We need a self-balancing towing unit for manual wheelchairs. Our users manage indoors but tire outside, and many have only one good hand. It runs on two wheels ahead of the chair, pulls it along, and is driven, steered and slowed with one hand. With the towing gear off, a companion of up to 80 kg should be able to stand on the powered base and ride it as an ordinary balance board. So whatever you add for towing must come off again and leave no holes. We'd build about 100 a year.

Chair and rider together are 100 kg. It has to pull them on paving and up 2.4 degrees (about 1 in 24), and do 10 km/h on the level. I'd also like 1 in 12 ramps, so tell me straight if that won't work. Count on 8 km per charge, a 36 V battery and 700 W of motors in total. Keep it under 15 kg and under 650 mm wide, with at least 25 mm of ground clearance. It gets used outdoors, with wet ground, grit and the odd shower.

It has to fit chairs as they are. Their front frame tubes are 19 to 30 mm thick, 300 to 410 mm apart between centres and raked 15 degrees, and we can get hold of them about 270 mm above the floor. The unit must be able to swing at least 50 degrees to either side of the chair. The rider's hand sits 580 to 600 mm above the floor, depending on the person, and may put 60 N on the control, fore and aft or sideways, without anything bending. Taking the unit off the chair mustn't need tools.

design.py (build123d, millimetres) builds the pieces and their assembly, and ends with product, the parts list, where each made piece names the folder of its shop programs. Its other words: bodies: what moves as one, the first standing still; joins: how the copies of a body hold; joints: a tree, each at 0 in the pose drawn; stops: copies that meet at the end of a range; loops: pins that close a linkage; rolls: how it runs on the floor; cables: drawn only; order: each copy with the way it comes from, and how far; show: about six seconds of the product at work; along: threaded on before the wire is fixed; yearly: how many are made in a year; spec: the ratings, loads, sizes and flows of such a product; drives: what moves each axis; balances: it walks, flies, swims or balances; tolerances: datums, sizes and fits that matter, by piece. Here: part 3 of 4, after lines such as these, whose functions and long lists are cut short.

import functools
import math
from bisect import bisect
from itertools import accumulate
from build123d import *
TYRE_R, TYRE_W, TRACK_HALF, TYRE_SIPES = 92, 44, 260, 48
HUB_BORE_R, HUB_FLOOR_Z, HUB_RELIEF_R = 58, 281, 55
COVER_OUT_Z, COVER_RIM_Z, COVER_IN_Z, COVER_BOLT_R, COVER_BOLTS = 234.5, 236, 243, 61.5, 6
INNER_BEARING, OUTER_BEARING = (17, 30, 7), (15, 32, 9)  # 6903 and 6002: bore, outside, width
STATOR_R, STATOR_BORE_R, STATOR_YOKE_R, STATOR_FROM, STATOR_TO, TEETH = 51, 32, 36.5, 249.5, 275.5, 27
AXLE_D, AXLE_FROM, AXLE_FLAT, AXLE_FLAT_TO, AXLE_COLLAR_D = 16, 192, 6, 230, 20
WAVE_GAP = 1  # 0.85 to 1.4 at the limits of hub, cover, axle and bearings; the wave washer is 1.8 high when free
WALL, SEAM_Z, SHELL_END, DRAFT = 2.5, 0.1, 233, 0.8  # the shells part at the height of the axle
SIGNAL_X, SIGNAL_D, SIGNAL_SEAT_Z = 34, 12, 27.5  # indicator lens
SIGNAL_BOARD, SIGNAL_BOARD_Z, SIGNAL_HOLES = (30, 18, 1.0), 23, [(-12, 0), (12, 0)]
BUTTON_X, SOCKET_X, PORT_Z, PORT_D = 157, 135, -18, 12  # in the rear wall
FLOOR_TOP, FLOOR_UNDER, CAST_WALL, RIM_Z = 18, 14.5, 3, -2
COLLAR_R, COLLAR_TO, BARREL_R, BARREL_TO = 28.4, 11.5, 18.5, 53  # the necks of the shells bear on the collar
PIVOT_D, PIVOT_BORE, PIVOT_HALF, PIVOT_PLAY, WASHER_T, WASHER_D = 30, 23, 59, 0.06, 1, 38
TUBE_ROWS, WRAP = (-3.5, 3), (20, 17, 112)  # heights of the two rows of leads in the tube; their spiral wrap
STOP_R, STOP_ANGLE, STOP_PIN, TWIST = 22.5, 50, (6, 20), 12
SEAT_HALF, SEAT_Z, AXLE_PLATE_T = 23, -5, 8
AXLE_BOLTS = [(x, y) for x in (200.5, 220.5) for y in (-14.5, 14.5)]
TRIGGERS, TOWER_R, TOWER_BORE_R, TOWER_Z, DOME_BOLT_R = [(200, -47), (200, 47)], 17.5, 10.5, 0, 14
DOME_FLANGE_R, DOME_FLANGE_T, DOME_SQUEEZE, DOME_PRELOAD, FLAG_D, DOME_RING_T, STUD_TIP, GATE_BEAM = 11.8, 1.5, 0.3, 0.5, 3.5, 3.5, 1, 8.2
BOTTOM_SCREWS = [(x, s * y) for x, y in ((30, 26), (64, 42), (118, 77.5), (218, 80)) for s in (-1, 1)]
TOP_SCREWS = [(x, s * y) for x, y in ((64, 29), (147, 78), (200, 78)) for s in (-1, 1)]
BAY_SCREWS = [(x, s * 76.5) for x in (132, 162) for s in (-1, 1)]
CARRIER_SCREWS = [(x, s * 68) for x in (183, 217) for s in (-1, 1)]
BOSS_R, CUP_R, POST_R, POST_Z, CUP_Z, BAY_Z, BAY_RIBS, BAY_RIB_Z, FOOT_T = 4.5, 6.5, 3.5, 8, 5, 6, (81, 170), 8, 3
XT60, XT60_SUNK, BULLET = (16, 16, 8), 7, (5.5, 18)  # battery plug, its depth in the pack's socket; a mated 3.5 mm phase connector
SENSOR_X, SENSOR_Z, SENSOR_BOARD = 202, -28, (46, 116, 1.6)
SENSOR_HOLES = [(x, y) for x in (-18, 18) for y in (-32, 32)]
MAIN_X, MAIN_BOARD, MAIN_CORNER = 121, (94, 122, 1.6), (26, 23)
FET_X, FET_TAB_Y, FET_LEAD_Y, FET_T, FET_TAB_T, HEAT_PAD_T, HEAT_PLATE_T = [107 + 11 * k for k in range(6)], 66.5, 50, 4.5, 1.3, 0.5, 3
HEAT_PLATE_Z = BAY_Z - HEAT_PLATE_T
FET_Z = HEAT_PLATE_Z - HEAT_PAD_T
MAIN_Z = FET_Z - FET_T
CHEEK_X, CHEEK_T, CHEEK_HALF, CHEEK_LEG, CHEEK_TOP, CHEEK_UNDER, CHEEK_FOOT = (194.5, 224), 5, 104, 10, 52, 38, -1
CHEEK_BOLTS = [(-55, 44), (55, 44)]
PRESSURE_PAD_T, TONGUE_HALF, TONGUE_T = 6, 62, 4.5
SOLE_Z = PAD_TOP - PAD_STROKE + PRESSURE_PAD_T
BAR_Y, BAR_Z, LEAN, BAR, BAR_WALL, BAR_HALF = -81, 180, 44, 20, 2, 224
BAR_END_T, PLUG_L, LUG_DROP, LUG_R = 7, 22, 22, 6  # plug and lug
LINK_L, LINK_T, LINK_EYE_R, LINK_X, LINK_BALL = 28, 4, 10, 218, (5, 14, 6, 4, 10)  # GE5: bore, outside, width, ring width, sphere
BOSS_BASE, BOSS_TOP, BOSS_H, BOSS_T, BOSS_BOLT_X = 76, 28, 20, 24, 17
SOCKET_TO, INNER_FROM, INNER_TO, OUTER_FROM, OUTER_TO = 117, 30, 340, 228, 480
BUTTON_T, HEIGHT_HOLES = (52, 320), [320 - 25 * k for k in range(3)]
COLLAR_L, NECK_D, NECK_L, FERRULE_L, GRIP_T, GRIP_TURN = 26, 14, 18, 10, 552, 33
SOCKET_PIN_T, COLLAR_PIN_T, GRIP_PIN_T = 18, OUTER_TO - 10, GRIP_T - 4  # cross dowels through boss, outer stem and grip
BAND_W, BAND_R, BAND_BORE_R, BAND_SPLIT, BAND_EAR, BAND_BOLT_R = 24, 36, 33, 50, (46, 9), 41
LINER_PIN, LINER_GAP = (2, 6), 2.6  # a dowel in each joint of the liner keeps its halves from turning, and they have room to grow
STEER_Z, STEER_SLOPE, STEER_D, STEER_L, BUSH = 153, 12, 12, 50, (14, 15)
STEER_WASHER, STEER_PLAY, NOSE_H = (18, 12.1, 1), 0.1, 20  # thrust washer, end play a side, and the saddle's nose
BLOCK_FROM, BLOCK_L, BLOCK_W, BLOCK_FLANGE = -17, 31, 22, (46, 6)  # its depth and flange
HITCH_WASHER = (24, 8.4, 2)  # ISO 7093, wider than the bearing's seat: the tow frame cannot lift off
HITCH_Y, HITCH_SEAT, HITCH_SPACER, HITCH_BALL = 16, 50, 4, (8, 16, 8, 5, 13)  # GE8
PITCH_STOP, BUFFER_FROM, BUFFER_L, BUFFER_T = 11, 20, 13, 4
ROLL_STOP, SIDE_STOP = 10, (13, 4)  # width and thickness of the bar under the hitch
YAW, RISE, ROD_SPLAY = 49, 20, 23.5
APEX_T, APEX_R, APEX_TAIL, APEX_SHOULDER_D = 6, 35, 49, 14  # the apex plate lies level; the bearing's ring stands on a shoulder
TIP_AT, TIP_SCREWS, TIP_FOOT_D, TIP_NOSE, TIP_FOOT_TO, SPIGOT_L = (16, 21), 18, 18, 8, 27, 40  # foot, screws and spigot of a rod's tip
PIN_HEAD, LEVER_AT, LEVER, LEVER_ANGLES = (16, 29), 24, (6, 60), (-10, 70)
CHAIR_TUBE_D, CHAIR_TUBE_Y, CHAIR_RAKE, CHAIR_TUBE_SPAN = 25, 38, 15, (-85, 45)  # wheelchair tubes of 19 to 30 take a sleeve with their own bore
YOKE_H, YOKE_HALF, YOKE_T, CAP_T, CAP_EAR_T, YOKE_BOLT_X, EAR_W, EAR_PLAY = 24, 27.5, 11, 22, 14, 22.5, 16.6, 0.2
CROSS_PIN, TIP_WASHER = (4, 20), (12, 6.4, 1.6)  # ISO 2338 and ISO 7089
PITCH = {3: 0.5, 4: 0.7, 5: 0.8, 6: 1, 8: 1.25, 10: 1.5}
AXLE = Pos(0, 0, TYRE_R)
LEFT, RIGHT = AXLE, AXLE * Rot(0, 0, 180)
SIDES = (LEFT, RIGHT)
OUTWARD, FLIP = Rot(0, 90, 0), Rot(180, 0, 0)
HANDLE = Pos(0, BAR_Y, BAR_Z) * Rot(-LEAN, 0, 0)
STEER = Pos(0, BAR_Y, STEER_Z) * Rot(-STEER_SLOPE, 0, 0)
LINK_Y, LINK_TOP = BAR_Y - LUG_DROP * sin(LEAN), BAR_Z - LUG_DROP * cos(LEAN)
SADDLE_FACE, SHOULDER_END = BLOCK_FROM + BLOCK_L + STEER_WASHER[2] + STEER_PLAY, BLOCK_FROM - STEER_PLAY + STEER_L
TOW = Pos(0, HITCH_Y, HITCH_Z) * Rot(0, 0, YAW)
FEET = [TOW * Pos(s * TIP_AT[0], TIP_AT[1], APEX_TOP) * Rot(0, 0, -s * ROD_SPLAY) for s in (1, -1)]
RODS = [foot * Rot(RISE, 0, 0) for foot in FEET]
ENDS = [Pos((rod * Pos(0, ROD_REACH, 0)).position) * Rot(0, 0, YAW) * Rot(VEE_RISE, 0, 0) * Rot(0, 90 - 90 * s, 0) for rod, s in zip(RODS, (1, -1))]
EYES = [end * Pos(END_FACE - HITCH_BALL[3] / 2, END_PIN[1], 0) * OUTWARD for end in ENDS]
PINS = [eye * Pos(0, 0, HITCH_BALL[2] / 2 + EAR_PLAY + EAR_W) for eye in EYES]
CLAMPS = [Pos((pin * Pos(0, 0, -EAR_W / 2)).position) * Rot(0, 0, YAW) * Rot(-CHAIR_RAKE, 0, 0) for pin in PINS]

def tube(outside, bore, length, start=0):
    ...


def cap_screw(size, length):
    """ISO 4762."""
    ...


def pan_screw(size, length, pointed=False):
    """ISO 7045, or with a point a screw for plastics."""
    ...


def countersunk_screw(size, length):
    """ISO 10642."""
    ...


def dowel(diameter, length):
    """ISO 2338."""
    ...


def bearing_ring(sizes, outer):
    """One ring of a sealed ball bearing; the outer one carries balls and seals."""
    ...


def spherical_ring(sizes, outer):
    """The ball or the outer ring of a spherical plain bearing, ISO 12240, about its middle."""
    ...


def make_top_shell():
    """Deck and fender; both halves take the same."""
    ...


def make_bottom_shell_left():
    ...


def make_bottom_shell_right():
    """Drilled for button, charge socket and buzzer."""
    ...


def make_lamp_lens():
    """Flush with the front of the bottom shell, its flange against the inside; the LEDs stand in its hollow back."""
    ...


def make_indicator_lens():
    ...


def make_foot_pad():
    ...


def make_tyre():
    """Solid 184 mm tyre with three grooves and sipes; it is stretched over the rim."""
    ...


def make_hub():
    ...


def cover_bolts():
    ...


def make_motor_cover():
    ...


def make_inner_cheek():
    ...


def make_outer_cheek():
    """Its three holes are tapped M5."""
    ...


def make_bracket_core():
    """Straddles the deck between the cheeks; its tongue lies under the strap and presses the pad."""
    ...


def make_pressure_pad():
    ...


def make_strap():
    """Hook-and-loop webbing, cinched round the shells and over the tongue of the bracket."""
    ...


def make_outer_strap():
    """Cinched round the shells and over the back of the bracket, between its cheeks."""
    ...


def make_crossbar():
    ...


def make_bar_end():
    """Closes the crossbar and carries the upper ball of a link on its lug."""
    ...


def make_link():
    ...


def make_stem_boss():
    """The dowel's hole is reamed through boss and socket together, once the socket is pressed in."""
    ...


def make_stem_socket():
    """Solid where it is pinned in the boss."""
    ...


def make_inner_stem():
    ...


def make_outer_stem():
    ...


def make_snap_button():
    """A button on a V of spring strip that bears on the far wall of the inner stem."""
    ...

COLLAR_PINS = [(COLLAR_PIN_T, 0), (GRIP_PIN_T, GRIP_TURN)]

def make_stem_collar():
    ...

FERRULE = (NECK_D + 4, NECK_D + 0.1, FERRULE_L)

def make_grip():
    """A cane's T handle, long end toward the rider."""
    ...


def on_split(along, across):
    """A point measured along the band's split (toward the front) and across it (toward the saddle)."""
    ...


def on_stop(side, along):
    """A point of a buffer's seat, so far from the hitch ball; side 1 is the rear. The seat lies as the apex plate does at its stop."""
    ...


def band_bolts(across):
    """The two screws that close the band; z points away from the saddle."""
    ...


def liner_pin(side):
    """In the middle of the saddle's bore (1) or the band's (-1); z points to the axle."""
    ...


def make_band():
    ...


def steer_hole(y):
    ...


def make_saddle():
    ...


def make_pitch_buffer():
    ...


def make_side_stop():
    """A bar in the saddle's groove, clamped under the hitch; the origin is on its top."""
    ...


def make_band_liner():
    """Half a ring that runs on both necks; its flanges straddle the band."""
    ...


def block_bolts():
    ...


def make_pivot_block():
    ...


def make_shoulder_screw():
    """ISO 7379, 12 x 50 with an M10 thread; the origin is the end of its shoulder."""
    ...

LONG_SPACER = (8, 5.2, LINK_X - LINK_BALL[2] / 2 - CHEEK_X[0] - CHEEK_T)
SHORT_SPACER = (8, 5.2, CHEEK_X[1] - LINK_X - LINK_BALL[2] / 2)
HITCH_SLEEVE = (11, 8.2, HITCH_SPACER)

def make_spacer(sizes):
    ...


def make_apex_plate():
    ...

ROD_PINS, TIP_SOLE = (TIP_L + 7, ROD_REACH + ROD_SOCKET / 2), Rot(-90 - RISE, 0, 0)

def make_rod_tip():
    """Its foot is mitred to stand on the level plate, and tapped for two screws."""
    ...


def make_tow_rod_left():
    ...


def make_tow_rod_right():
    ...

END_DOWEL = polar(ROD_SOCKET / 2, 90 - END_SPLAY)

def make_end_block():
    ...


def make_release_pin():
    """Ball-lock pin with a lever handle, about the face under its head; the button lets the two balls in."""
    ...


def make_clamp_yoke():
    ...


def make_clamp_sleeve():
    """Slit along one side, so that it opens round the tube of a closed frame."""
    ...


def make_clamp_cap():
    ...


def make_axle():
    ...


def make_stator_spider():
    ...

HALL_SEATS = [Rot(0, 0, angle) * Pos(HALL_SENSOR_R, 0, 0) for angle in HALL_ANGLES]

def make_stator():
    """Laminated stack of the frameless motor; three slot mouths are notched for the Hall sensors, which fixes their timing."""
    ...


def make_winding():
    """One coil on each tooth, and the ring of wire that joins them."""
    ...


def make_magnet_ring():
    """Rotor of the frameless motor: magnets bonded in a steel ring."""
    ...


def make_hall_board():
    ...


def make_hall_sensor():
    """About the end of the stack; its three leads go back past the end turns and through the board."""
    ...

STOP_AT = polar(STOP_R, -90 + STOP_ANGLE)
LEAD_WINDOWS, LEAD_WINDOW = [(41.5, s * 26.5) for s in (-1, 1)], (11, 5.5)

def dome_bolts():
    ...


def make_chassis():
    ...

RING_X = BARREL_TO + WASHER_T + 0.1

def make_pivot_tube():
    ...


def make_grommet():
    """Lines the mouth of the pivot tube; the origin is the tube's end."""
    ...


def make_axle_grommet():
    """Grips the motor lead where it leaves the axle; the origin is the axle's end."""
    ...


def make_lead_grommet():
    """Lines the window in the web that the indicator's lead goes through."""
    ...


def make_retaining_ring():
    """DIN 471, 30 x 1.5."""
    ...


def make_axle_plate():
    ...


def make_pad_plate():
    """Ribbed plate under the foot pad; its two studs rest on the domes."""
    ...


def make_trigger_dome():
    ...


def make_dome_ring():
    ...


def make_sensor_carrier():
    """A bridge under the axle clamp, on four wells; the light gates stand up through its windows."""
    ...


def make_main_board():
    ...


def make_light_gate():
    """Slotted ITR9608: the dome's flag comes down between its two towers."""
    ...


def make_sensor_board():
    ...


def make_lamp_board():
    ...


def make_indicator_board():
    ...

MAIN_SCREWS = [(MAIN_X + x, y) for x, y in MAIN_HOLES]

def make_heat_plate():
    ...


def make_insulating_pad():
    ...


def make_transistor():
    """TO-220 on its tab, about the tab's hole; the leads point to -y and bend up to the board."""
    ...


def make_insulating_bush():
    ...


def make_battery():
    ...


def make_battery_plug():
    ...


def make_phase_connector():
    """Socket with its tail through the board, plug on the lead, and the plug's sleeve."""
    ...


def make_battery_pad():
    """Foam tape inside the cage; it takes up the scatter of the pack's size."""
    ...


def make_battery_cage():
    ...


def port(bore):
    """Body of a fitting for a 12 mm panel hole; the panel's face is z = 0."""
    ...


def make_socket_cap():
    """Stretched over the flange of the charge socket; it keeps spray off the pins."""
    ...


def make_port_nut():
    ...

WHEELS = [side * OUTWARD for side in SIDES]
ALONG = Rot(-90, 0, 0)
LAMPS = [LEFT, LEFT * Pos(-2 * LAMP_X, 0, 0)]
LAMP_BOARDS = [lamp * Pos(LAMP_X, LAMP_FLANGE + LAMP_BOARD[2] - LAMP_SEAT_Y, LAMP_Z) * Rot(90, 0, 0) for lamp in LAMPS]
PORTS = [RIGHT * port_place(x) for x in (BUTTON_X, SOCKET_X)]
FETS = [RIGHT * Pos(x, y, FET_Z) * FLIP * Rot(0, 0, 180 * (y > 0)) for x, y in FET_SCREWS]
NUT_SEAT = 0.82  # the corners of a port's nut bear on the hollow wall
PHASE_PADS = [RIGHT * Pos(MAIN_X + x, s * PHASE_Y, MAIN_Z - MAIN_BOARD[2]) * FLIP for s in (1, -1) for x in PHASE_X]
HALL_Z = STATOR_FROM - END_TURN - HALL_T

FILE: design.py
CHEEKS = [[AXLE * Plane.YZ.offset(x).location for x in (start, -start - CHEEK_T)] for start in CHEEK_X]
LINK_TOPS = [Pos(s * LINK_X, LINK_Y, LINK_TOP) * Rot(0, 90 * s, 0) for s in (1, -1)]
LINK_FEET = [Pos(0, 0, -LINK_L) * top for top in LINK_TOPS]
BUFFERS = [AXLE * Pos(0, *on_stop(s, BUFFER_FROM + BUFFER_L / 2)) * Rot(-s * PITCH_STOP, 0, 0) for s in (-1, 1)]
STEM_PINS = [HANDLE * Pos(0, 0, t) * Rot(0, 0, turn) * OUTWARD for t, turn in COLLAR_PINS]
CHAIR_TUBES = [clamp * Pos(0, CHAIR_TUBE_Y, 0) for clamp in CLAMPS]


def from_below(side, places, z):
    """Screws that go up, with their heads bearing at z."""
    return [side * Pos(x, y, z) * FLIP for x, y in places]


def spot(place, *point):
    return [round(v, 3) for v in (place * Pos(*point)).position] if point else [round(v, 3) for v in place.position]


def way(place, *direction):
    return [round(v, 5) for v in ((place * Pos(*direction)).position - place.position).normalized()]


if __name__ == "__main__":
    chassis, pad, pad_plate, dome, dome_ring, carrier = make_chassis(), make_foot_pad(), make_pad_plate(), make_trigger_dome(), make_dome_ring(), make_sensor_carrier()
    tyre, hub, cover, axle, spider, axle_plate = make_tyre(), make_hub(), make_motor_cover(), make_axle(), make_stator_spider(), make_axle_plate()
    stator, winding, magnet_ring, hall_board, hall_sensor = make_stator(), make_winding(), make_magnet_ring(), make_hall_board(), make_hall_sensor()
    inner_rings, outer_rings = [bearing_ring(INNER_BEARING, outer) for outer in (False, True)], [bearing_ring(OUTER_BEARING, outer) for outer in (False, True)]
    link_ball, link_ring, hitch_ball, hitch_ring = (spherical_ring(sizes, outer) for sizes in (LINK_BALL, HITCH_BALL) for outer in (False, True))
    sensor_board, lamp_board, indicator_board, lamp_lens, indicator_lens = make_sensor_board(), make_lamp_board(), make_indicator_board(), make_lamp_lens(), make_indicator_lens()
    top_shell, light_gate, axle_grommet, phase_connector, outer_strap = make_top_shell(), make_light_gate(), make_axle_grommet(), make_phase_connector(), make_outer_strap()
    heat_pad, fet, fet_bush, port_nut, retaining_ring = make_insulating_pad(), make_transistor(), make_insulating_bush(), make_port_nut(), make_retaining_ring()
    inner_cheek, outer_cheek, core, pressure_pad, strap = make_inner_cheek(), make_outer_cheek(), make_bracket_core(), make_pressure_pad(), make_strap()
    bar_end, link, liner, snap_button, buffer = make_bar_end(), make_link(), make_band_liner(), make_snap_button(), make_pitch_buffer()
    long_spacer, short_spacer, hitch_spacer = make_spacer(LONG_SPACER), make_spacer(SHORT_SPACER), make_spacer(HITCH_SLEEVE)
    tip, end_block, release_pin, yoke, clamp_cap = make_rod_tip(), make_end_block(), make_release_pin(), make_clamp_yoke(), make_clamp_cap()
    thrust_washer, wave_washer, board_spacer, bush = tube(WASHER_D, PIVOT_D + 0.2, WASHER_T), tube(20, 15.2, WAVE_GAP), tube(6, 3.2, FET_T + HEAT_PAD_T), tube(BUSH[0], STEER_D, BUSH[1])
    chair_tube, clamp_sleeve, grommet = tube(CHAIR_TUBE_D, CHAIR_TUBE_D - 4, CHAIR_TUBE_SPAN[1] - CHAIR_TUBE_SPAN[0], CHAIR_TUBE_SPAN[0]), make_clamp_sleeve(), make_grommet()
    m3x6, m3x10, m4x12, cover_screw = pan_screw(3, 6), pan_screw(3, 10), pan_screw(4, 12), countersunk_screw(4, 12)
    post_screw, board_screw, indicator_screw = pan_screw(3.5, 13, True), pan_screw(2.9, 9.5, True), pan_screw(2.2, 6.5, True)
    band_screw, m5x16, m5x25, m5x35, m6x16, m6x35, m8x30 = (cap_screw(*size) for size in ((4, 16), (5, 16), (5, 25), (5, 35), (6, 16), (6, 35), (8, 30)))
    cross_pin, liner_dowel, tip_screw, tip_washer, lead_grommet = dowel(*CROSS_PIN), dowel(*LINER_PIN), countersunk_screw(6, 12), tube(*TIP_WASHER), make_lead_grommet()
    assembly = Compound(children=[
        *[side * chassis for side in SIDES],  # Chassis
        LEFT * OUTWARD * make_pivot_tube(),  # Pivot tube-1
        *[LEFT * OUTWARD * Pos(0, 0, x) * thrust_washer for x in (-WASHER_T / 2, BARREL_TO, -BARREL_TO - WASHER_T)],  # Thrust washer
        *[wheel * Pos(0, 0, RING_X + 0.05) * Rot(0, 0, 180) * retaining_ring for wheel in WHEELS],  # Retaining ring
        *[wheel * Pos(0, 0, PIVOT_HALF) * grommet for wheel in WHEELS],  # Cable grommet
        LEFT * OUTWARD * tube(*WRAP, -WRAP[2] / 2),  # Cable sleeve-1
        *[side * Pos(*LEAD_WINDOWS[1]) * lead_grommet for side in SIDES],  # Lead grommet
        LEFT * Pos(COLLAR_TO - STOP_PIN[1], *STOP_AT) * OUTWARD * dowel(*STOP_PIN),  # Stop pin-1
        *[side * top_shell for side in SIDES],  # Top shell
        LEFT * make_bottom_shell_left(),  # Left bottom shell-1
        RIGHT * make_bottom_shell_right(),  # Right bottom shell-1
        *[place * post_screw for side in SIDES for place in from_below(side, TOP_SCREWS, CUP_Z)],  # Top shell screw
        *[place * m4x12 for side in SIDES for place in from_below(side, BOTTOM_SCREWS, RIM_Z - FOOT_T)],  # Bottom shell screw
        *[side * pad for side in SIDES],  # Foot pad
        *[side * pad_plate for side in SIDES],  # Pad plate
        *[side * Pos(x, y, 0) * dome for side in SIDES for x, y in TRIGGERS],  # Trigger dome
        *[side * Pos(x, y, 0) * dome_ring for side in SIDES for x, y in TRIGGERS],  # Dome ring
        *[place * m3x10 for side in SIDES for place in from_below(side, dome_bolts(), TOWER_Z - DOME_RING_T)],  # Dome screw
        *[side * carrier for side in SIDES],  # Sensor carrier
        *[place * m3x10 for side in SIDES for place in from_below(side, CARRIER_SCREWS, TOWER_Z - FOOT_T)],  # Carrier screw
        *[side * Pos(SENSOR_X, 0, SENSOR_Z) * FLIP * sensor_board for side in SIDES],  # Sensor board
        *[side * Pos(x, y, SENSOR_Z) * light_gate for side in SIDES for x, y in TRIGGERS],  # Light gate
        *[place * board_screw for side in SIDES for place in from_below(side * Pos(SENSOR_X, 0, 0), SENSOR_HOLES, SENSOR_Z - SENSOR_BOARD[2])],  # Sensor board screw
        *[lamp * lamp_lens for lamp in LAMPS],  # Lamp lens
        *[place * lamp_board for place in LAMP_BOARDS],  # Lamp board
        *[side * indicator_lens for side in SIDES],  # Indicator lens
        *[side * Pos(SIGNAL_X, 0, SIGNAL_BOARD_Z) * indicator_board for side in SIDES],  # Indicator board
        *[place * indicator_screw for side in SIDES for place in from_below(side * Pos(SIGNAL_X, 0, 0), SIGNAL_HOLES, SIGNAL_BOARD_Z)],  # Indicator screw
        LEFT * make_battery(),  # Battery-1
        LEFT * make_battery_plug(),  # Battery plug-1
        LEFT * make_battery_pad(),  # Battery pad-1
        LEFT * make_battery_cage(),  # Battery cage-1
        *[place * m4x12 for side in SIDES for place in from_below(side, BAY_SCREWS, BAY_Z - FOOT_T)],  # Bay screw
        RIGHT * Pos(0, 0, HEAT_PLATE_Z) * make_heat_plate(),  # Heat plate-1
        *[RIGHT * place * heat_pad for place in (Pos(0, 0, HEAT_PLATE_Z) * FLIP, Pos(0, 0, FET_Z))],  # Insulating pad
        *[place * fet for place in FETS],  # Power transistor
        *[place * Pos(0, 0, FET_TAB_T) * fet_bush for place in FETS],  # Insulating bush
        *[place * Pos(0, 0, FET_TAB_T + 1.2) * m3x6 for place in FETS],  # Transistor screw
        RIGHT * Pos(MAIN_X, 0, MAIN_Z) * FLIP * make_main_board(),  # Main board-1
        *[place * phase_connector for place in PHASE_PADS],  # Phase connector
        *[RIGHT * Pos(x, y, MAIN_Z) * board_spacer for x, y in MAIN_SCREWS],  # Board spacer
        *[place * m3x10 for place in from_below(RIGHT, MAIN_SCREWS, MAIN_Z - MAIN_BOARD[2])],  # Main board screw
        PORTS[0] * port(0),  # Power button-1
        PORTS[1] * port(9),  # Charge socket-1
        PORTS[1] * make_socket_cap(),  # Socket cap-1
        *[place * Pos(0, 0, -WALL - NUT_SEAT - 2.5) * Rot(0, 0, 30) * port_nut for place in PORTS],  # Port nut
        *[wheel * axle for wheel in WHEELS],  # Axle
        *[wheel * Pos(0, 0, AXLE_FROM) * axle_grommet for wheel in WHEELS],  # Axle grommet
        *[side * Pos(0, 0, -AXLE_FLAT - AXLE_PLATE_T) * axle_plate for side in SIDES],  # Axle plate
        *[place * m8x30 for side in SIDES for place in from_below(side, AXLE_BOLTS, -AXLE_FLAT - AXLE_PLATE_T)],  # Axle bolt
        *[wheel * spider for wheel in WHEELS],  # Stator spider
        *[wheel * stator for wheel in WHEELS],  # Stator
        *[wheel * winding for wheel in WHEELS],  # Stator winding
        *[wheel * Pos(0, 0, HALL_Z) * hall_board for wheel in WHEELS],  # Hall encoder board
        *[wheel * seat * Pos(0, 0, STATOR_FROM) * hall_sensor for wheel in WHEELS for seat in HALL_SEATS],  # Hall sensor
        *[wheel * magnet_ring for wheel in WHEELS],  # Rotor magnet ring
        *[wheel * hub for wheel in WHEELS],  # Hub
        *[wheel * cover for wheel in WHEELS],  # Motor cover
        *[wheel * Pos(x, y, COVER_RIM_Z) * FLIP * cover_screw for wheel in WHEELS for x, y in cover_bolts()],  # Motor cover screw
        *[wheel * tyre for wheel in WHEELS],  # Tyre
        *[wheel * Pos(0, 0, COVER_IN_Z - INNER_BEARING[2]) * inner_rings[0] for wheel in WHEELS],  # Cover bearing inner ring
        *[wheel * Pos(0, 0, COVER_IN_Z - INNER_BEARING[2]) * inner_rings[1] for wheel in WHEELS],  # Cover bearing outer ring
        *[wheel * Pos(0, 0, HUB_FLOOR_Z) * outer_rings[0] for wheel in WHEELS],  # Hub bearing inner ring
        *[wheel * Pos(0, 0, HUB_FLOOR_Z) * outer_rings[1] for wheel in WHEELS],  # Hub bearing outer ring
        *[wheel * Pos(0, 0, HUB_FLOOR_Z - WAVE_GAP) * wave_washer for wheel in WHEELS],  # Wave washer
        *[side * Pos(0, 0, SOLE_Z - PRESSURE_PAD_T) * pressure_pad for side in SIDES],  # Pressure pad
        *[side * core for side in SIDES],  # Bracket core
        *[place * inner_cheek for place in CHEEKS[0]],  # Inner cheek
        *[place * outer_cheek for place in CHEEKS[1]],  # Outer cheek
        *[side * Pos(CHEEK_X[0], y, z) * Rot(0, -90, 0) * m5x35 for side in SIDES for y, z in CHEEK_BOLTS],  # Cheek screw
        *[side * strap for side in SIDES],  # Strap
        *[side * outer_strap for side in SIDES],  # Outer strap
        *[foot * Pos(0, 0, CHEEK_X[0] - LINK_X) * FLIP * m5x35 for foot in LINK_FEET],  # Lower link screw
        *[foot * Pos(0, 0, CHEEK_X[0] + CHEEK_T - LINK_X) * long_spacer for foot in LINK_FEET],  # Long spacer
        *[eye * Pos(0, 0, CHEEK_X[1] - LINK_X) * FLIP * short_spacer for eye in LINK_FEET + LINK_TOPS],  # Short spacer
        *[eye * link_ball for eye in LINK_FEET + LINK_TOPS],  # Link ball
        *[eye * link_ring for eye in LINK_FEET + LINK_TOPS],  # Link bearing ring
        *[Pos(top.position) * OUTWARD * link for top in LINK_TOPS],  # Link
        *[top * Pos(0, 0, -LINK_BALL[2] / 2) * FLIP * m5x16 for top in LINK_TOPS],  # Upper link screw
        HANDLE * make_crossbar(),  # Crossbar-1
        *[HANDLE * Rot(0, 0, turn) * Pos(BAR_HALF, 0, 0) * OUTWARD * bar_end for turn in (0, 180)],  # Bar end
        *[HANDLE * Pos(s * (BAR_HALF - PLUG_L / 2), BAR / 2, 0) * ALONG * m5x16 for s in (1, -1)],  # Bar end screw
        HANDLE * Pos(0, 0, BAR / 2) * make_stem_boss(),  # Stem boss-1
        STEER * make_pivot_block(),  # Pivot block-1
        *[STEER * place * m6x35 for place in block_bolts()],  # Boss screw
        *[STEER * Pos(0, y, 0) * ALONG * bush for y in (BLOCK_FROM, BLOCK_FROM + BLOCK_L - BUSH[1])],  # Pivot bush
        HANDLE * make_stem_socket(),  # Stem socket-1
        HANDLE * Pos(0, -BOSS_T / 2, SOCKET_PIN_T) * ALONG * dowel(4, BOSS_T),  # Socket dowel-1
        HANDLE * make_inner_stem(),  # Inner stem-1
        HANDLE * make_outer_stem(),  # Outer stem-1
        *[HANDLE * Pos(0, 0, t) * turn * snap_button for t, turn in zip(BUTTON_T, (Rot(0, 0, 180), Rot(0, 180, 0)))],  # Snap button

        HANDLE * Pos(0, 0, OUTER_TO) * make_stem_collar(),  # Stem collar-1
        HANDLE * Pos(0, 0, OUTER_TO + COLLAR_L + NECK_L) * make_spacer(FERRULE),  # Ferrule-1
        HANDLE * Pos(0, 0, GRIP_T) * Rot(0, 0, GRIP_TURN) * make_grip(),  # Grip-1
        *[place * Pos(0, 0, -CROSS_PIN[1] / 2) * cross_pin for place in STEM_PINS],  # Collar dowel
        AXLE * make_saddle(),  # Saddle-1
        *[place * buffer for place in BUFFERS],  # Pitch buffer
        AXLE * Pos(0, HITCH_Y, HITCH_SEAT) * make_side_stop(),  # Side stop-1
        AXLE * make_band(),  # Waist band-1
        *[AXLE * Rot(turn - BAND_SPLIT, 0, 0) * OUTWARD * liner for turn in (0, 180)],  # Band liner
        *[AXLE * liner_pin(side) * Pos(0, 0, -LINER_PIN[1] / 2) * liner_dowel for side in (1, -1)],  # Liner dowel
        *[AXLE * place * band_screw for place in band_bolts(-BAND_EAR[1])],  # Band screw
        AXLE * steer_hole(SHOULDER_END) * make_shoulder_screw(),  # Pivot screw-1
        AXLE * steer_hole(SADDLE_FACE) * tube(*STEER_WASHER),  # Pivot washer-1
        *[TOW * turn * Pos(0, 0, HITCH_BALL[2] / 2 + HITCH_SPACER) * FLIP * hitch_spacer for turn in (FLIP, Rot())],  # Hitch spacer
        TOW * Pos(0, 0, HITCH_BALL[2] / 2 + HITCH_SPACER) * tube(*HITCH_WASHER),  # Hitch washer-1
        TOW * Pos(0, 0, HITCH_BALL[2] / 2 + HITCH_SPACER + HITCH_WASHER[2]) * cap_screw(8, 35),  # Hitch bolt-1
        TOW * hitch_ball,  # Hitch ball-1
        TOW * hitch_ring,  # Hitch bearing ring-1
        TOW * make_apex_plate(),  # Apex plate-1
        *[place * ALONG * tip for place in RODS],  # Rod tip
        *[foot * Pos(0, 0, -APEX_T) * FLIP * tip_screw for foot in FEET],  # Rod tip screw
        *[foot * Pos(0, TIP_SCREWS, -APEX_T) * FLIP * tip_washer for foot in FEET],  # Rod lock washer
        *[foot * Pos(0, TIP_SCREWS, -APEX_T - TIP_WASHER[2]) * FLIP * m6x16 for foot in FEET],  # Rod lock screw
        RODS[0] * ALONG * make_tow_rod_left(),  # Left tow rod-1
        RODS[1] * ALONG * make_tow_rod_right(),  # Right tow rod-1
        *[place * Pos(-CROSS_PIN[1] / 2, ROD_PINS[0], 0) * OUTWARD * cross_pin for place in RODS],  # Tip dowel
        *[place * Pos(*END_DOWEL, -CROSS_PIN[1] / 2) * cross_pin for place in ENDS],  # End dowel
        *[place * end_block for place in ENDS],  # End block
        *[eye * hitch_ball for eye in EYES],  # End ball
        *[eye * hitch_ring for eye in EYES],  # End bearing ring
        *[pin * Rot(0, 0, turn) * release_pin for pin, turn in zip(PINS, LEVER_ANGLES)],  # Release pin
        *[place * yoke for place in CLAMPS],  # Clamp yoke
        *[place * clamp_cap for place in CLAMPS],  # Clamp cap
        *[place * Pos(s * YOKE_BOLT_X, CAP_EAR_T, 0) * ALONG * m5x25 for place in CHAIR_TUBES for s in (-1, 1)],  # Clamp screw
        *[place * clamp_sleeve for place in CHAIR_TUBES],  # Clamp sleeve
        *[place * chair_tube for place in CHAIR_TUBES],  # Chair tube
    ])


# ================================================================ product
def made(folder, material, finish, **more):
    return {"folder": folder, "material": material, "finish": finish, **more}


def bought(name, material, finish, grams=None, **more):
    return {"bought": name, "material": material, "finish": finish, **({"grams": grams} if grams else {}), **more}


def thread(male, size, start, end, pitch=None):
    return {"male": male, "d": size, "pitch": pitch or PITCH[size], "from": list(start), "to": list(end)}


ALU, STEM_ALU, BLACK, BRIGHT = "aluminium 6061-T6", "aluminium 7075-T6", "#101114 paint", "aluminium"
SHELL, GLOSS, FRAME_STEEL = "PC-ABS V0", "#101114 plastic", "structural steel S355"
MOTOR = "frameless outer-rotor BLDC motor 36 V 350 W, 102 x 26, 27 slots, 30 magnets, notched for Hall encoder"
# Locks: medium thread lock on the screws that join metal to metal; a nylon patch on screws through plastic, which thread lock would craze.
# Torques in N m: axle bolts 6, pivot screw 10, hitch bolt 15, rod screws 10 (a rod then holds 130 N sideways at its end), clamp screws 5, bottom shell screws 0.5.
# The seats of outer bearing rings take retaining compound as well. The pivot tube, its pockets and its washers are packed with waterproof MoS2 grease.
PIECES = {
    "Chassis": made("chassis", "aluminium A356", BRIGHT),
    "Pivot tube": made("pivot_tube", "steel C45", "blackened steel"),
    "Thrust washer": bought("copper shim washer 30.2 x 38 x 1", "copper", "copper"),
    "Retaining ring": bought("retaining ring DIN 471 30 x 1.5", "spring steel", "blackened steel", flexible=True),
    "Cable grommet": bought("open cable grommet for a 23 mm bore", "rubber EPDM", "black rubber"),
    "Cable sleeve": bought("spiral cable wrap 20 x 17", "LDPE", "black plastic", flexible=True),
    "Lead grommet": bought("oval cable grommet for a slot of 11 x 5.5", "rubber EPDM", "black rubber"),
    "Stop pin": {"bought": "ISO2338 6x20"},
    "Top shell": made("top_shell", SHELL, GLOSS),
    "Left bottom shell": made("left_bottom_shell", SHELL, GLOSS),
    "Right bottom shell": made("right_bottom_shell", SHELL, GLOSS),
    "Top shell screw": {"bought": "TAPPING 3.5x13"},
    "Bottom shell screw": {"bought": "ISO7045 M4x12"},
    "Foot pad": made("foot_pad", "rubber EPDM", "#26282a rubber"),
    "Pad plate": made("pad_plate", "PA12", "black plastic"),
    "Trigger dome": made("trigger_dome", "silicone", "black rubber"),
    "Dome ring": made("dome_ring", "PA12", "black plastic"),
    "Dome screw": {"bought": "ISO7045 M3x10"},
    "Sensor carrier": made("sensor_carrier", "PA12", "black plastic"),
    "Carrier screw": {"bought": "ISO7045 M3x10"},
    "Sensor board": made("sensor_board", "FR4", "green"),
    "Light gate": bought("slotted light gate ITR9608-F, 5 mm gap", "PC", "black plastic", 0.7),
    "Sensor board screw": {"bought": "TAPPING 2.9x9.5"},
    "Lamp lens": made("lamp_lens", "PETG", "#141c96 plastic"),
    "Lamp board": made("lamp_board", "FR4", "green"),
    "Indicator lens": made("indicator_lens", "resin", "#1c2a26 plastic"),
    "Indicator board": made("indicator_board", "FR4", "blue"),
    "Indicator screw": {"bought": "TAPPING 2.2x6.5"},
    "Battery": bought("lithium-ion battery 10S2P 18650, 36 V 4.4 Ah 158 Wh, with 30 A protection board, fuse and thermistor, XT60 socket", "PVC", "#1f5fd0 plastic", 1000),
    "Battery plug": bought("XT60 plug, 60 A", "PA6", "yellow plastic", 4),
    "Battery pad": bought("self-adhesive EPDM foam tape 42 x 2", "foam", "black rubber"),
    "Battery cage": made("battery_cage", "PA12", "black plastic"),
    "Bay screw": {"bought": "ISO7045 M4x12"},
    "Heat plate": made("heat_plate", "aluminium 5052-H32", BRIGHT),
    "Insulating pad": made("insulating_pad", "silicone", "grey rubber"),
    "Power transistor": bought("MOSFET IPP045N10N3 TO-220 100 V 100 A", "copper", "black plastic", 2),
    "Insulating bush": bought("TO-220 insulating bush M3", "PBT-GF30", "white plastic"),
    "Transistor screw": {"bought": "ISO7045 M3x6"},
    "Main board": made("main_board", "FR4", "green"),
    "Phase connector": bought("3.5 mm bullet connector pair with sleeve and 2.5 mm solder tail, 40 A", "brass C360", "brass", 1.5),
    "Board spacer": bought("nylon spacer 6 x 3.2 x 5", "PA6", "black plastic"),
    "Main board screw": {"bought": "ISO7045 M3x10"},
    "Power button": bought("latching push-button switch 12 mm, 48 V 2 A, IP65", "brass C360", "chrome", 7, threads=[thread(True, PORT_D, (0, 0, 0), (0, 0, -11), 0.75)]),
    "Charge socket": bought("GX12 three-pin charge socket 42 V 5 A", "brass C360", "chrome", 6, threads=[thread(True, PORT_D, (0, 0, 0), (0, 0, -11), 0.75)]),
    "Socket cap": bought("rubber dust cap for a GX12 socket", "rubber EPDM", "black rubber"),
    "Port nut": bought("panel nut M12 x 0.75", "brass C360", "chrome", threads=[thread(False, PORT_D, (0, 0, 0), (0, 0, 2.5), 0.75)]),
    "Axle": made("axle", "steel C45", "blackened steel"),
    "Axle grommet": bought("cable grommet for a 9 mm bore", "rubber EPDM", "black rubber"),
    "Axle plate": made("axle_plate", ALU, BRIGHT),
    "Axle bolt": {"bought": "ISO4762 M8x30"},
    "Stator spider": made("stator_spider", ALU, BRIGHT),
    "Stator": bought(MOTOR, "electrical steel M400-50A", "steel", 560),
    "Stator winding": bought(MOTOR, "copper", "copper", 260),
    "Hall encoder board": made("hall_board", "FR4", "green"),
    "Hall sensor": bought("bipolar Hall sensor SS41F, flat TO-92, 4.5 to 24 V", "bakelite", "black plastic", 0.1),
    "Rotor magnet ring": bought(MOTOR, "mild steel S235", "steel", 490),
    "Hub": made("hub", ALU, BRIGHT),
    "Motor cover": made("motor_cover", ALU, BRIGHT),
    "Motor cover screw": {"bought": "ISO10642 M4x12"},
    "Tyre": bought("solid tyre 184 x 44 for a 131 mm rim, moulded to order", "rubber NR", "#1d1d1f rubber"),
    "Cover bearing inner ring": {"bought": "BEARING 6903"},
    "Cover bearing outer ring": {"bought": "BEARING 6903"},
    "Hub bearing inner ring": {"bought": "BEARING 6002"},
    "Hub bearing outer ring": {"bought": "BEARING 6002"},
    "Wave washer": bought("wave washer 15.2 x 20, 1.8 free height", "spring steel", "blackened steel"),
    "Pressure pad": made("pressure_pad", "rubber EPDM", "black rubber"),
    "Bracket core": made("bracket_core", "PA12", "black plastic"),
    "Inner cheek": made("inner_cheek", "mild steel S235", "#cfc89a zinc"),
    "Outer cheek": made("outer_cheek", "mild steel S235", "#cfc89a zinc"),
    "Cheek screw": {"bought": "ISO4762 M5x35"},
    "Strap": bought("hook-and-loop cinch strap, nylon webbing 25 x 1.5", "fabric", "#2c2d2e fabric", 20),
    "Outer strap": bought("hook-and-loop cinch strap, nylon webbing 20 x 1.5", "fabric", "#141416 fabric", 17),
    "Lower link screw": {"bought": "ISO4762 M5x35"},
    "Long spacer": made("long_spacer", ALU, "black anodised"),
    "Short spacer": made("short_spacer", ALU, BRIGHT),
    "Link ball": bought("spherical plain bearing GE5 C", "bearing steel 100Cr6", "chrome"),
    "Link bearing ring": bought("spherical plain bearing GE5 C", "bearing steel 100Cr6", "steel"),
    "Link": made("link", "stainless steel 304", "stainless steel"),
    "Upper link screw": {"bought": "ISO4762 M5x16"},
    "Crossbar": made("crossbar", "aluminium 6063-T6", BRIGHT),
    "Bar end": made("bar_end", ALU, BRIGHT),
    "Bar end screw": {"bought": "ISO4762 M5x16"},
    "Stem boss": made("stem_boss", ALU, BRIGHT),
    "Pivot block": made("pivot_block", ALU, "#3c3f3d anodised"),
    "Boss screw": {"bought": "ISO4762 M6x35", "finish": "zinc steel"},
    "Pivot bush": bought("wrapped PTFE bush 12 x 14 x 15", "phosphor bronze", "bronze"),
    "Stem socket": made("stem_socket", STEM_ALU, "#8f8b88 anodised"),
    "Socket dowel": {"bought": "ISO2338 4x24"},
    "Inner stem": made("inner_stem", STEM_ALU, "#8f8b88 anodised"),
    "Outer stem": made("outer_stem", STEM_ALU, "#8f8b88 anodised"),
    "Snap button": bought("snap button spring clip 6 mm for 5/8 inch tube", "stainless spring steel 301", "chrome", flexible=True),
    "Stem collar": made("stem_collar", ALU, BRIGHT),
    "Collar dowel": {"bought": "ISO2338 4x20"},
    "Ferrule": made("ferrule", "brass C360", "brass"),
    "Grip": made("grip", "PA12", "black plastic"),
    "Saddle": made("saddle", ALU, "#3c3f3d anodised"),
    "Pitch buffer": made("pitch_buffer", "rubber CR", "black rubber"),
    "Side stop": made("side_stop", FRAME_STEEL, "blackened steel"),
    "Waist band": made("waist_band", ALU, BRIGHT),
    "Band liner": made("band_liner", "PTFE", "black plastic"),
    "Liner dowel": {"bought": "ISO2338 2x6"},
    "Band screw": {"bought": "ISO4762 M4x16"},
    "Pivot screw": bought("shoulder screw ISO 7379 12 x 50 M10", "alloy steel 42CrMo4", "blackened steel", threads=[thread(True, 10, (0, 0, 0), (0, 0, -16))]),
    "Pivot washer": bought("bronze thrust washer 12.1 x 18 x 1", "phosphor bronze", "bronze"),
    "Hitch spacer": made("hitch_spacer", "stainless steel 303", "stainless steel"),
    "Hitch washer": bought("large washer ISO 7093 8.4 x 24 x 2", "stainless steel 304", "stainless steel"),
    "Hitch bolt": {"bought": "ISO4762 M8x35"},
    "Hitch ball": bought("spherical plain bearing GE8 C", "bearing steel 100Cr6", "chrome"),
    "Hitch bearing ring": bought("spherical plain bearing GE8 C", "bearing steel 100Cr6", "steel"),
    "Apex plate": made("apex_plate", FRAME_STEEL, "blackened steel"),
    "Rod tip": made("rod_tip", "steel C45", "blackened steel"),
    "Rod tip screw": {"bought": "ISO10642 M6x12"},
    "Rod lock washer": {"bought": "ISO7089 M6"},
    "Rod lock screw": {"bought": "ISO4762 M6x16"},
    "Left tow rod": made("left_tow_rod", FRAME_STEEL, BLACK),
    "Right tow rod": made("right_tow_rod", FRAME_STEEL, BLACK),
    "Tip dowel": {"bought": "ISO2338 4x20"},
    "End dowel": {"bought": "ISO2338 4x20"},
    "End block": made("end_block", ALU, BRIGHT),
    "End ball": bought("spherical plain bearing GE8 C", "bearing steel 100Cr6", "chrome"),
    "End bearing ring": bought("spherical plain bearing GE8 C", "bearing steel 100Cr6", "steel"),
    "Release pin": bought("self-locking ball-lock pin 8 x 25 with lever handle and push button", "stainless steel 303", "stainless steel"),
    "Clamp yoke": made("clamp_yoke", ALU, "black anodised"),
    "Clamp cap": made("clamp_cap", ALU, "black anodised"),
    "Clamp screw": {"bought": "ISO4762 M5x25", "finish": "zinc steel"},
    "Clamp sleeve": made("clamp_sleeve", "rubber EPDM", "black rubber"),
    "Chair tube": bought("front frame tube of the wheelchair, 25 x 2", ALU, BRIGHT, prop=True),
}

# copies in each half, wheel or chair clamp
PER_HALF = {"Chassis": 1, "Lead grommet": 1, "Top shell": 1, "Top shell screw": len(TOP_SCREWS), "Bottom shell screw": len(BOTTOM_SCREWS), "Foot pad": 1, "Pad plate": 1, "Trigger dome": 2, "Dome ring": 2, "Dome screw": 6,
            "Sensor carrier": 1, "Carrier screw": 4, "Sensor board": 1, "Light gate": 2, "Sensor board screw": 4, "Lamp lens": 1, "Lamp board": 1, "Indicator lens": 1, "Indicator board": 1, "Indicator screw": 2,
            "Bay screw": 4, "Axle": 1, "Axle grommet": 1, "Axle plate": 1, "Axle bolt": 4, "Stator spider": 1, "Stator": 1, "Stator winding": 1, "Hall encoder board": 1, "Hall sensor": 3, "Cover bearing inner ring": 1,
            "Hub bearing inner ring": 1, "Wave washer": 1, "Pressure pad": 1, "Bracket core": 1, "Inner cheek": 1, "Outer cheek": 1, "Cheek screw": 2, "Strap": 1, "Outer strap": 1, "Lower link screw": 1,
            "Long spacer": 1, "Short spacer": 1, "Link ball": 1}
PER_WHEEL = {"Rotor magnet ring": 1, "Hub": 1, "Motor cover": 1, "Motor cover screw": COVER_BOLTS, "Tyre": 1, "Cover bearing outer ring": 1, "Hub bearing outer ring": 1}
PER_CLAMP = {"Clamp yoke": 1, "Clamp cap": 1, "Clamp screw": 2, "Clamp sleeve": 1, "Chair tube": 1}
HANDS = ((1, "left"), (2, "right"))


def copies(name, count):
    return [f"{name}-{k + 1}" for k in range(count)]


def on(side, *names):
    """The copies of these pieces on the left (1) or the right (2)."""
    each = {**PER_HALF, **PER_WHEEL, **PER_CLAMP}
    return [copy for name in names for copy in copies(name, side * each.get(name, 1))[-each.get(name, 1):]]


def pairs(*names):
    return [copy for name in names for copy in copies(name, 2)]


def singles(*names):
    return [f"{name}-1" for name in names]


# The pivot tube floats in both castings, and the two chair tubes are parts of one rigid chair, which carries the rear of the tow frame
BODIES = {
    "left half": [*on(1, *PER_HALF), *singles("Left bottom shell", "Pivot tube", "Cable sleeve", "Stop pin", "Battery", "Battery plug", "Battery pad", "Battery cage"),
                  *copies("Thrust washer", 3), *pairs("Retaining ring", "Cable grommet")],
    "right half": [*on(2, *PER_HALF), *singles("Right bottom shell", "Heat plate", "Main board", "Power button", "Charge socket", "Socket cap"), *pairs("Insulating pad", "Port nut"),
                   *[c for name in ("Power transistor", "Insulating bush", "Transistor screw") for c in copies(name, len(FETS))], *copies("Board spacer", 4), *copies("Main board screw", 4),
                   *copies("Phase connector", len(PHASE_PADS))],
    **{f"{hand} wheel": on(k, *PER_WHEEL) for k, hand in HANDS},
    "band": [*singles("Saddle", "Side stop", "Waist band", "Pivot screw", "Pivot washer", "Hitch washer", "Hitch bolt", "Hitch ball"), *pairs("Pitch buffer", "Hitch spacer", "Band liner", "Liner dowel", "Band screw")],
    "handle": [*singles("Crossbar", "Stem boss", "Pivot block", "Stem socket", "Socket dowel", "Inner stem", "Outer stem", "Stem collar", "Ferrule", "Grip"),
               *pairs("Collar dowel", "Bar end", "Bar end screw", "Boss screw", "Pivot bush", "Snap button", "Upper link screw"), "Short spacer-3", "Short spacer-4", "Link ball-3", "Link ball-4"],
    **{f"{hand} link": [f"Link-{k}", f"Link bearing ring-{k}", f"Link bearing ring-{k + 2}"] for k, hand in HANDS},
    "tow frame": [*singles("Apex plate", "Hitch bearing ring", "Left tow rod", "Right tow rod"),
                  *pairs("Rod tip", "Rod tip screw", "Rod lock washer", "Rod lock screw", "Tip dowel", "End dowel", "End block", "End ball", "End bearing ring", "Release pin")],
    **{f"{hand} clamp": on(k, *PER_CLAMP) for k, hand in HANDS},
}

# Wrapped bushes are sold oversize for their H7 bore, and of each phase connector only the socket is soldered
JOINS = [
    ["Stop pin-1", "Chassis-1", "press"],
    *[[ring, "Pivot tube-1", "snap"] for ring in pairs("Retaining ring")],
    *[[grommet, "Pivot tube-1", "press"] for grommet in pairs("Cable grommet")],
    *[["Cable sleeve-1", grommet, "press"] for grommet in pairs("Cable grommet")],
    ["Battery pad-1", "Battery cage-1", "glue"], ["Battery plug-1", "Battery-1", "press"],  # the plug is held by its sprung contacts
    *[[part, "Main board-1", "solder"] for part in (*copies("Power transistor", len(FETS)), *copies("Phase connector", len(PHASE_PADS)))],
    *[[f"{a}-{k}", f"{b}-{k}", how] for k, _ in HANDS for a, b, how in (
        ("Stator spider", "Axle", "press"), ("Stator", "Stator spider", "glue"), ("Hall encoder board", "Stator winding", "glue"), ("Rotor magnet ring", "Hub", "glue"), ("Tyre", "Hub", "press"),
        ("Cover bearing outer ring", "Motor cover", "press"), ("Hub bearing outer ring", "Hub", "press"),
        ("Lamp board", "Lamp lens", "glue"), ("Indicator lens", "Top shell", "glue"), ("Pressure pad", "Bracket core", "glue"), ("Strap", "Bracket core", "tie"),
        ("Outer strap", "Bracket core", "tie"), ("Axle grommet", "Axle", "press"), ("Lead grommet", "Chassis", "press"),
        ("Tip dowel", "Rod tip", "press"), ("End dowel", "End block", "press"), ("End bearing ring", "End block", "press"), ("Release pin", "End ball", "snap"),
        ("Clamp sleeve", "Clamp yoke", "clamp"))],
    *[[f"{end}-{k}", f"{hand.title()} tow rod-1", "glue"] for k, hand in HANDS for end in ("Rod tip", "End block")],
    *[[sensor, f"{to}-{k}", how] for k, _ in HANDS for sensor in on(k, "Hall sensor") for to, how in (("Hall encoder board", "solder"), ("Stator", "glue"))],
    *[[gate, f"Sensor board-{k}", "solder"] for k, _ in HANDS for gate in on(k, "Light gate")],
    *[[fitting, "Right bottom shell-1", "glue"] for fitting in singles("Power button", "Charge socket")], ["Socket cap-1", "Charge socket-1", "press"],
    *[[f"{a}-{k}", f"{hand.title()} bottom shell-1", how] for k, hand in HANDS for a, how in (("Lamp lens", "glue"), ("Strap", "tie"), ("Outer strap", "tie"))],
    *[[f"Link bearing ring-{k + more}", f"Link-{k}", "press"] for k, _ in HANDS for more in (0, 2)],
    *[[bush, "Pivot block-1", "press"] for bush in pairs("Pivot bush")],
    ["Liner dowel-1", "Saddle-1", "press"], ["Liner dowel-2", "Waist band-1", "press"], ["Hitch bearing ring-1", "Apex plate-1", "glue"],
    *[[buffer, "Saddle-1", "glue"] for buffer in pairs("Pitch buffer")],
    ["Stem socket-1", "Stem boss-1", "press"], ["Socket dowel-1", "Stem socket-1", "press"], ["Socket dowel-1", "Stem boss-1", "press"], *[[pin, "Stem collar-1", "press"] for pin in pairs("Collar dowel")],
    ["Stem collar-1", "Outer stem-1", "glue"], ["Ferrule-1", "Stem collar-1", "glue"], ["Grip-1", "Stem collar-1", "glue"],
    *[[button, "Inner stem-1", "snap"] for button in pairs("Snap button")], ["Snap button-1", "Stem socket-1", "snap"], ["Snap button-2", "Outer stem-1", "snap"],
]

X, UP, DOWN = [1, 0, 0], [0, 0, 1], [0, 0, -1]
# Band and steering pivot do not turn all round: the links and the twist stop hold them to 6 and 2.7 degrees each way
# The two end balls on one rigid chair make a hinge. They and the hitch's yaw have no stops: their ranges are those of use, and the "load" that holds them is the chair
JOINTS = [
    {"name": "twist", "type": "hinge", "on": "left half", "moves": "right half", "at": spot(AXLE), "axis": X, "range": [-TWIST, TWIST], "holds_by": "hand"},
    *[{"name": f"{hand} wheel", "type": "hinge", "on": f"{hand} half", "moves": f"{hand} wheel", "at": spot(wheel, 0, 0, TRACK_HALF), "axis": X} for (_, hand), wheel in zip(HANDS, WHEELS)],
    {"name": "band", "type": "hinge", "on": "left half", "moves": "band", "at": spot(AXLE, BAND_W / 4, 0, 0), "axis": X},
    {"name": "steer", "type": "hinge", "on": "band", "moves": "handle", "at": spot(STEER), "axis": way(STEER, 0, 1, 0)},
    *[{"name": f"{hand} link", "type": "ball", "on": "handle", "moves": f"{hand} link", "at": spot(top), "axis": X, "range": {"tilt": [-6, 6], "lean": [-6, 6], "turn": [-15, 15]}} for (_, hand), top in zip(HANDS, LINK_TOPS)],
    {"name": "hitch", "type": "ball", "on": "band", "moves": "tow frame", "at": spot(TOW), "axis": UP, "range": {"tilt": [-ROLL_STOP, ROLL_STOP], "lean": [-PITCH_STOP, PITCH_STOP], "turn": [-55 - YAW, 55 - YAW]}, "holds_by": "load"},
    *[{"name": f"{hand} chair pin", "type": "hinge", "on": "tow frame", "moves": f"{hand} clamp", "at": spot(eye), "axis": way(TOW, 1, 0, 0), "range": [-15, 15], "holds_by": "load"}
      for (_, hand), eye in zip(HANDS, EYES)],
]


def put(names, source, travel):
    return {"put": list(names), "from": list(source), "travel": travel}


def scaled(direction, factor):
    return [factor * v for v in direction]


def wheel_steps(k, out):
    inward = scaled(out, -1)
    return [
        {"group": f"hall {k}", "steps": [{"put": on(k, "Hall encoder board")}, put(on(k, "Hall sensor"), out, 10)]},
        {"group": f"stator {k}", "steps": [{"put": on(k, "Axle")}, put(on(k, "Stator spider"), out, 30), put(on(k, "Stator", "Stator winding"), inward, 95), put([f"@hall {k}"], inward, 60),
                                           put(on(k, "Wave washer"), out, 15)]},
        {"group": f"cover {k}", "steps": [{"put": on(k, "Motor cover")}, put(on(k, "Cover bearing inner ring", "Cover bearing outer ring"), out, 12)]},
        {"group": f"wheel {k}", "steps": [{"put": on(k, "Hub")}, put(on(k, "Rotor magnet ring"), inward, 45), put(on(k, "Hub bearing inner ring", "Hub bearing outer ring"), inward, 55),
                                          put(on(k, "Tyre"), inward, 50), put([f"@stator {k}"], inward, 55), put([f"@cover {k}"], inward, 55), put(on(k, "Motor cover screw"), inward, 15),
                                          put(on(k, "Axle grommet"), inward, 10)]},
    ]


def half_steps(k, out):
    return [
        {"group": f"top {k}", "steps": [{"put": on(k, "Top shell")}, put(on(k, "Indicator lens"), DOWN, 35), put(on(k, "Indicator board"), DOWN, 30), put(on(k, "Indicator screw"), DOWN, 30)]},
        put(on(k, "Lead grommet"), UP, 25), put(on(k, "Pad plate"), UP, 30), put(on(k, "Foot pad"), UP, 20), put([f"@top {k}"], UP, 40), put(on(k, "Top shell screw"), DOWN, 25),
        put(on(k, "Trigger dome"), DOWN, 15), put(on(k, "Dome ring"), DOWN, 30), put(on(k, "Dome screw"), DOWN, 15),
        *wheel_steps(k, out), put([f"@wheel {k}"], DOWN, 110), put(on(k, "Axle plate"), DOWN, 20), put(on(k, "Axle bolt"), DOWN, 35),
        {"group": f"gates {k}", "steps": [{"put": on(k, "Sensor board")}, put(on(k, "Light gate"), UP, 10)]},
        {"group": f"sensor {k}", "steps": [{"put": on(k, "Sensor carrier")}, put([f"@gates {k}"], DOWN, 15), put(on(k, "Sensor board screw"), DOWN, 15)]},
        put([f"@sensor {k}"], DOWN, 35), put(on(k, "Carrier screw"), DOWN, 40),
    ]


def closing_steps(k, hand):
    rear = [0, 1, 0]
    ports = [put(singles("Power button", "Charge socket"), way(PORTS[0], 0, 0, 1), 25), put(pairs("Port nut"), way(PORTS[0], 0, 0, -1), 20),
             put(["Socket cap-1"], way(PORTS[1], 0, 0, 1), 10)] if k == 2 else []
    return [
        {"group": f"bottom {k}", "steps": [{"put": [f"{hand.title()} bottom shell-1"]}, put(on(k, "Lamp lens"), rear, 20), put(on(k, "Lamp board"), rear, 15), *ports]},
        put([f"@bottom {k}"], DOWN, 60), put(on(k, "Bottom shell screw"), DOWN, 50),
    ]


def bracket_steps(k, out):
    inward = scaled(out, -1)
    return [
        {"group": f"bracket {k}", "steps": [{"put": on(k, "Bracket core")}, put(on(k, "Pressure pad"), DOWN, 40), put(on(k, "Outer cheek"), out, 10), put(on(k, "Inner cheek"), UP, 60),
                                            put(on(k, "Cheek screw"), inward, 40)]},
        put([f"@bracket {k}"], UP, 70), {"put": on(k, "Strap", "Outer strap"), "in_place": "wound"},
    ]


def link_steps(k, out):
    rings = lambda n: [f"Link ball-{n}", f"Link bearing ring-{n}"]
    ahead = [0, -1, 0]
    return [
        {"group": f"link {k}", "steps": [{"put": [f"Link-{k}"]}, put(rings(k), out, 10), put(rings(k + 2), out, 10)]},
        put([f"@link {k}"], ahead, 40), put([f"Short spacer-{k}", f"Short spacer-{k + 2}", f"Long spacer-{k}"], ahead, 25),
        put([f"Upper link screw-{k}", f"Lower link screw-{k}"], scaled(out, -1), 40),
    ]


def tow_steps(k):
    rod, end, pin, tube_ = RODS[k - 1], ENDS[k - 1], PINS[k - 1], CHAIR_TUBES[k - 1]
    back, out = way(rod, 0, 1, 0), way(pin, 0, 0, 1)
    return [
        {"group": f"end {k}", "steps": [{"put": on(k, "End block")}, put(on(k, "End ball", "End bearing ring"), out, 10)]},
        {"group": f"rod {k}", "steps": [{"put": [f"{HANDS[k - 1][1].title()} tow rod-1"]}, put(on(k, "Rod tip"), scaled(back, -1), 45), put([f"@end {k}"], back, 25),
                                        put(on(k, "Tip dowel"), way(rod, 1, 0, 0), 25), put(on(k, "End dowel"), way(end, 0, 0, 1), 25)]},
        put([f"@rod {k}"], UP, 20), put(on(k, "Rod tip screw", "Rod lock washer"), DOWN, 15), put(on(k, "Rod lock screw"), DOWN, 20),
    ], [
        {"group": f"clamp {k}", "steps": [{"put": on(k, "Chair tube")}, put(on(k, "Clamp sleeve"), way(tube_, 0, 0, -1), 100), put(on(k, "Clamp yoke"), way(tube_, 0, -1, 0), 25),
                                          put(on(k, "Clamp cap"), way(tube_, 0, 1, 0), 25), put(on(k, "Clamp screw"), way(tube_, 0, 1, 0), 40)]},
        put([f"@clamp {k}"], way(TOW, 0, 1, 0), 40), put(on(k, "Release pin"), out, 40),
    ]


NX = scaled(X, -1)
UP_STEM, DOWN_STEM, TO_SADDLE, AHEAD = way(HANDLE, 0, 0, 1), way(HANDLE, 0, 0, -1), [0, *on_split(0, 1)], way(STEER, 0, -1, 0)
CONTROLLER = [
    {"group": "power stage", "steps": [{"put": singles("Main board")}, put(copies("Power transistor", len(FETS)), UP, 10), put(copies("Phase connector", len(PHASE_PADS)), DOWN, 10)]},
    {"group": "controller", "steps": [{"put": singles("Heat plate")}, put([*pairs("Insulating pad"), *copies("Board spacer", 4)], DOWN, 10), put(["@power stage"], DOWN, 15),
                                      put(copies("Insulating bush", len(FETS)), DOWN, 15), put([*copies("Transistor screw", len(FETS)), *copies("Main board screw", 4)], DOWN, 15)]},
    put(["@controller"], DOWN, 40),
]
BATTERY_STEPS = [put(["Battery-1"], DOWN, 60), {"group": "cage", "steps": [{"put": ["Battery cage-1"]}, put(["Battery pad-1"], UP, 50)]}, put(["@cage"], DOWN, 55)]
ORDER = [
    {"put": ["Chassis-1"]}, put(["Stop pin-1"], NX, 15), put(["Pivot tube-1"], NX, 120), put(["Thrust washer-1"], NX, 65), put(["Chassis-2"], NX, 65),
    {"put": ["Thrust washer-2"], "path": [[6.8, 0, 0], [0, 0, -50]]}, {"put": ["Thrust washer-3"], "path": [[-6.8, 0, 0], [0, 0, -50]]},
    {"put": ["Retaining ring-1"], "path": [[7, 0, 0], [0, 0, -50]]}, {"put": ["Retaining ring-2"], "path": [[-7, 0, 0], [0, 0, -50]]},
    *[{"put": [f"Cable grommet-{k}"], "path": [[6.5 * s, 0, 0], [0, 0, -50]]} for k, s in ((1, 1), (2, -1))],
    *half_steps(1, X), *half_steps(2, NX),
    # the harness goes through the tube while both bays are empty, the battery lead's plug first; the battery is plugged in last
    {"put": ["Cable sleeve-1"], "in_place": "threaded"}, *CONTROLLER, *BATTERY_STEPS, put(copies("Bay screw", 2 * len(BAY_SCREWS)), DOWN, 50),
    {"put": ["Battery plug-1"], "path": [[-XT60_SUNK - 1, 0, 0], [0, 0, -40]]},
    *[step for k, hand in HANDS for step in closing_steps(k, hand)],
    *bracket_steps(1, X), *bracket_steps(2, NX),
    *[put([liner], [0, *on_split(s, 0)], 40) for liner, s in zip(pairs("Band liner"), (-1, 1))],
    {"group": "saddle", "steps": [{"put": ["Saddle-1"]}, put(["Liner dowel-1"], scaled(TO_SADDLE, -1), 10), put(pairs("Pitch buffer"), UP, 25)]},
    {"group": "band", "steps": [{"put": ["Waist band-1"]}, put(["Liner dowel-2"], TO_SADDLE, 10)]},
    put(["@saddle"], TO_SADDLE, 50), put(["@band"], scaled(TO_SADDLE, -1), 50), put(pairs("Band screw"), scaled(TO_SADDLE, -1), 45),
    {"group": "tow frame", "steps": [{"put": ["Apex plate-1"]}, put(singles("Hitch ball", "Hitch bearing ring"), UP, 10), *tow_steps(1)[0], *tow_steps(2)[0]]},
    put(["Side stop-1"], UP, 10), put(["Hitch spacer-1"], UP, 10), put(["@tow frame"], UP, 30), put(["Hitch spacer-2"], UP, 10), put(["Hitch washer-1"], UP, 10), put(["Hitch bolt-1"], UP, 35),
    {"group": "pivot block", "steps": [{"put": ["Pivot block-1"]}, put(["Pivot bush-1"], AHEAD, 20), put(["Pivot bush-2"], scaled(AHEAD, -1), 20)]},
    {"group": "boss", "steps": [{"put": ["Stem boss-1"]}, put(["Stem socket-1"], UP_STEM, 25), put(["Socket dowel-1"], way(HANDLE, 0, 1, 0), 30)]},
    {"group": "crossbar", "steps": [{"put": ["Crossbar-1"]}, put(["Bar end-1"], X, 25), put(["Bar end-2"], NX, 25), put(pairs("Bar end screw"), way(HANDLE, 0, 1, 0), 20), put(["@boss"], UP_STEM, 10),
                                    put(["@pivot block"], DOWN_STEM, 15), put(pairs("Boss screw"), DOWN_STEM, 40), put(["Pivot screw-1"], AHEAD, 85), put(["Pivot washer-1"], scaled(AHEAD, -1), 40)]},
    put(["@crossbar"], AHEAD, 40), *link_steps(1, X), *link_steps(2, NX),
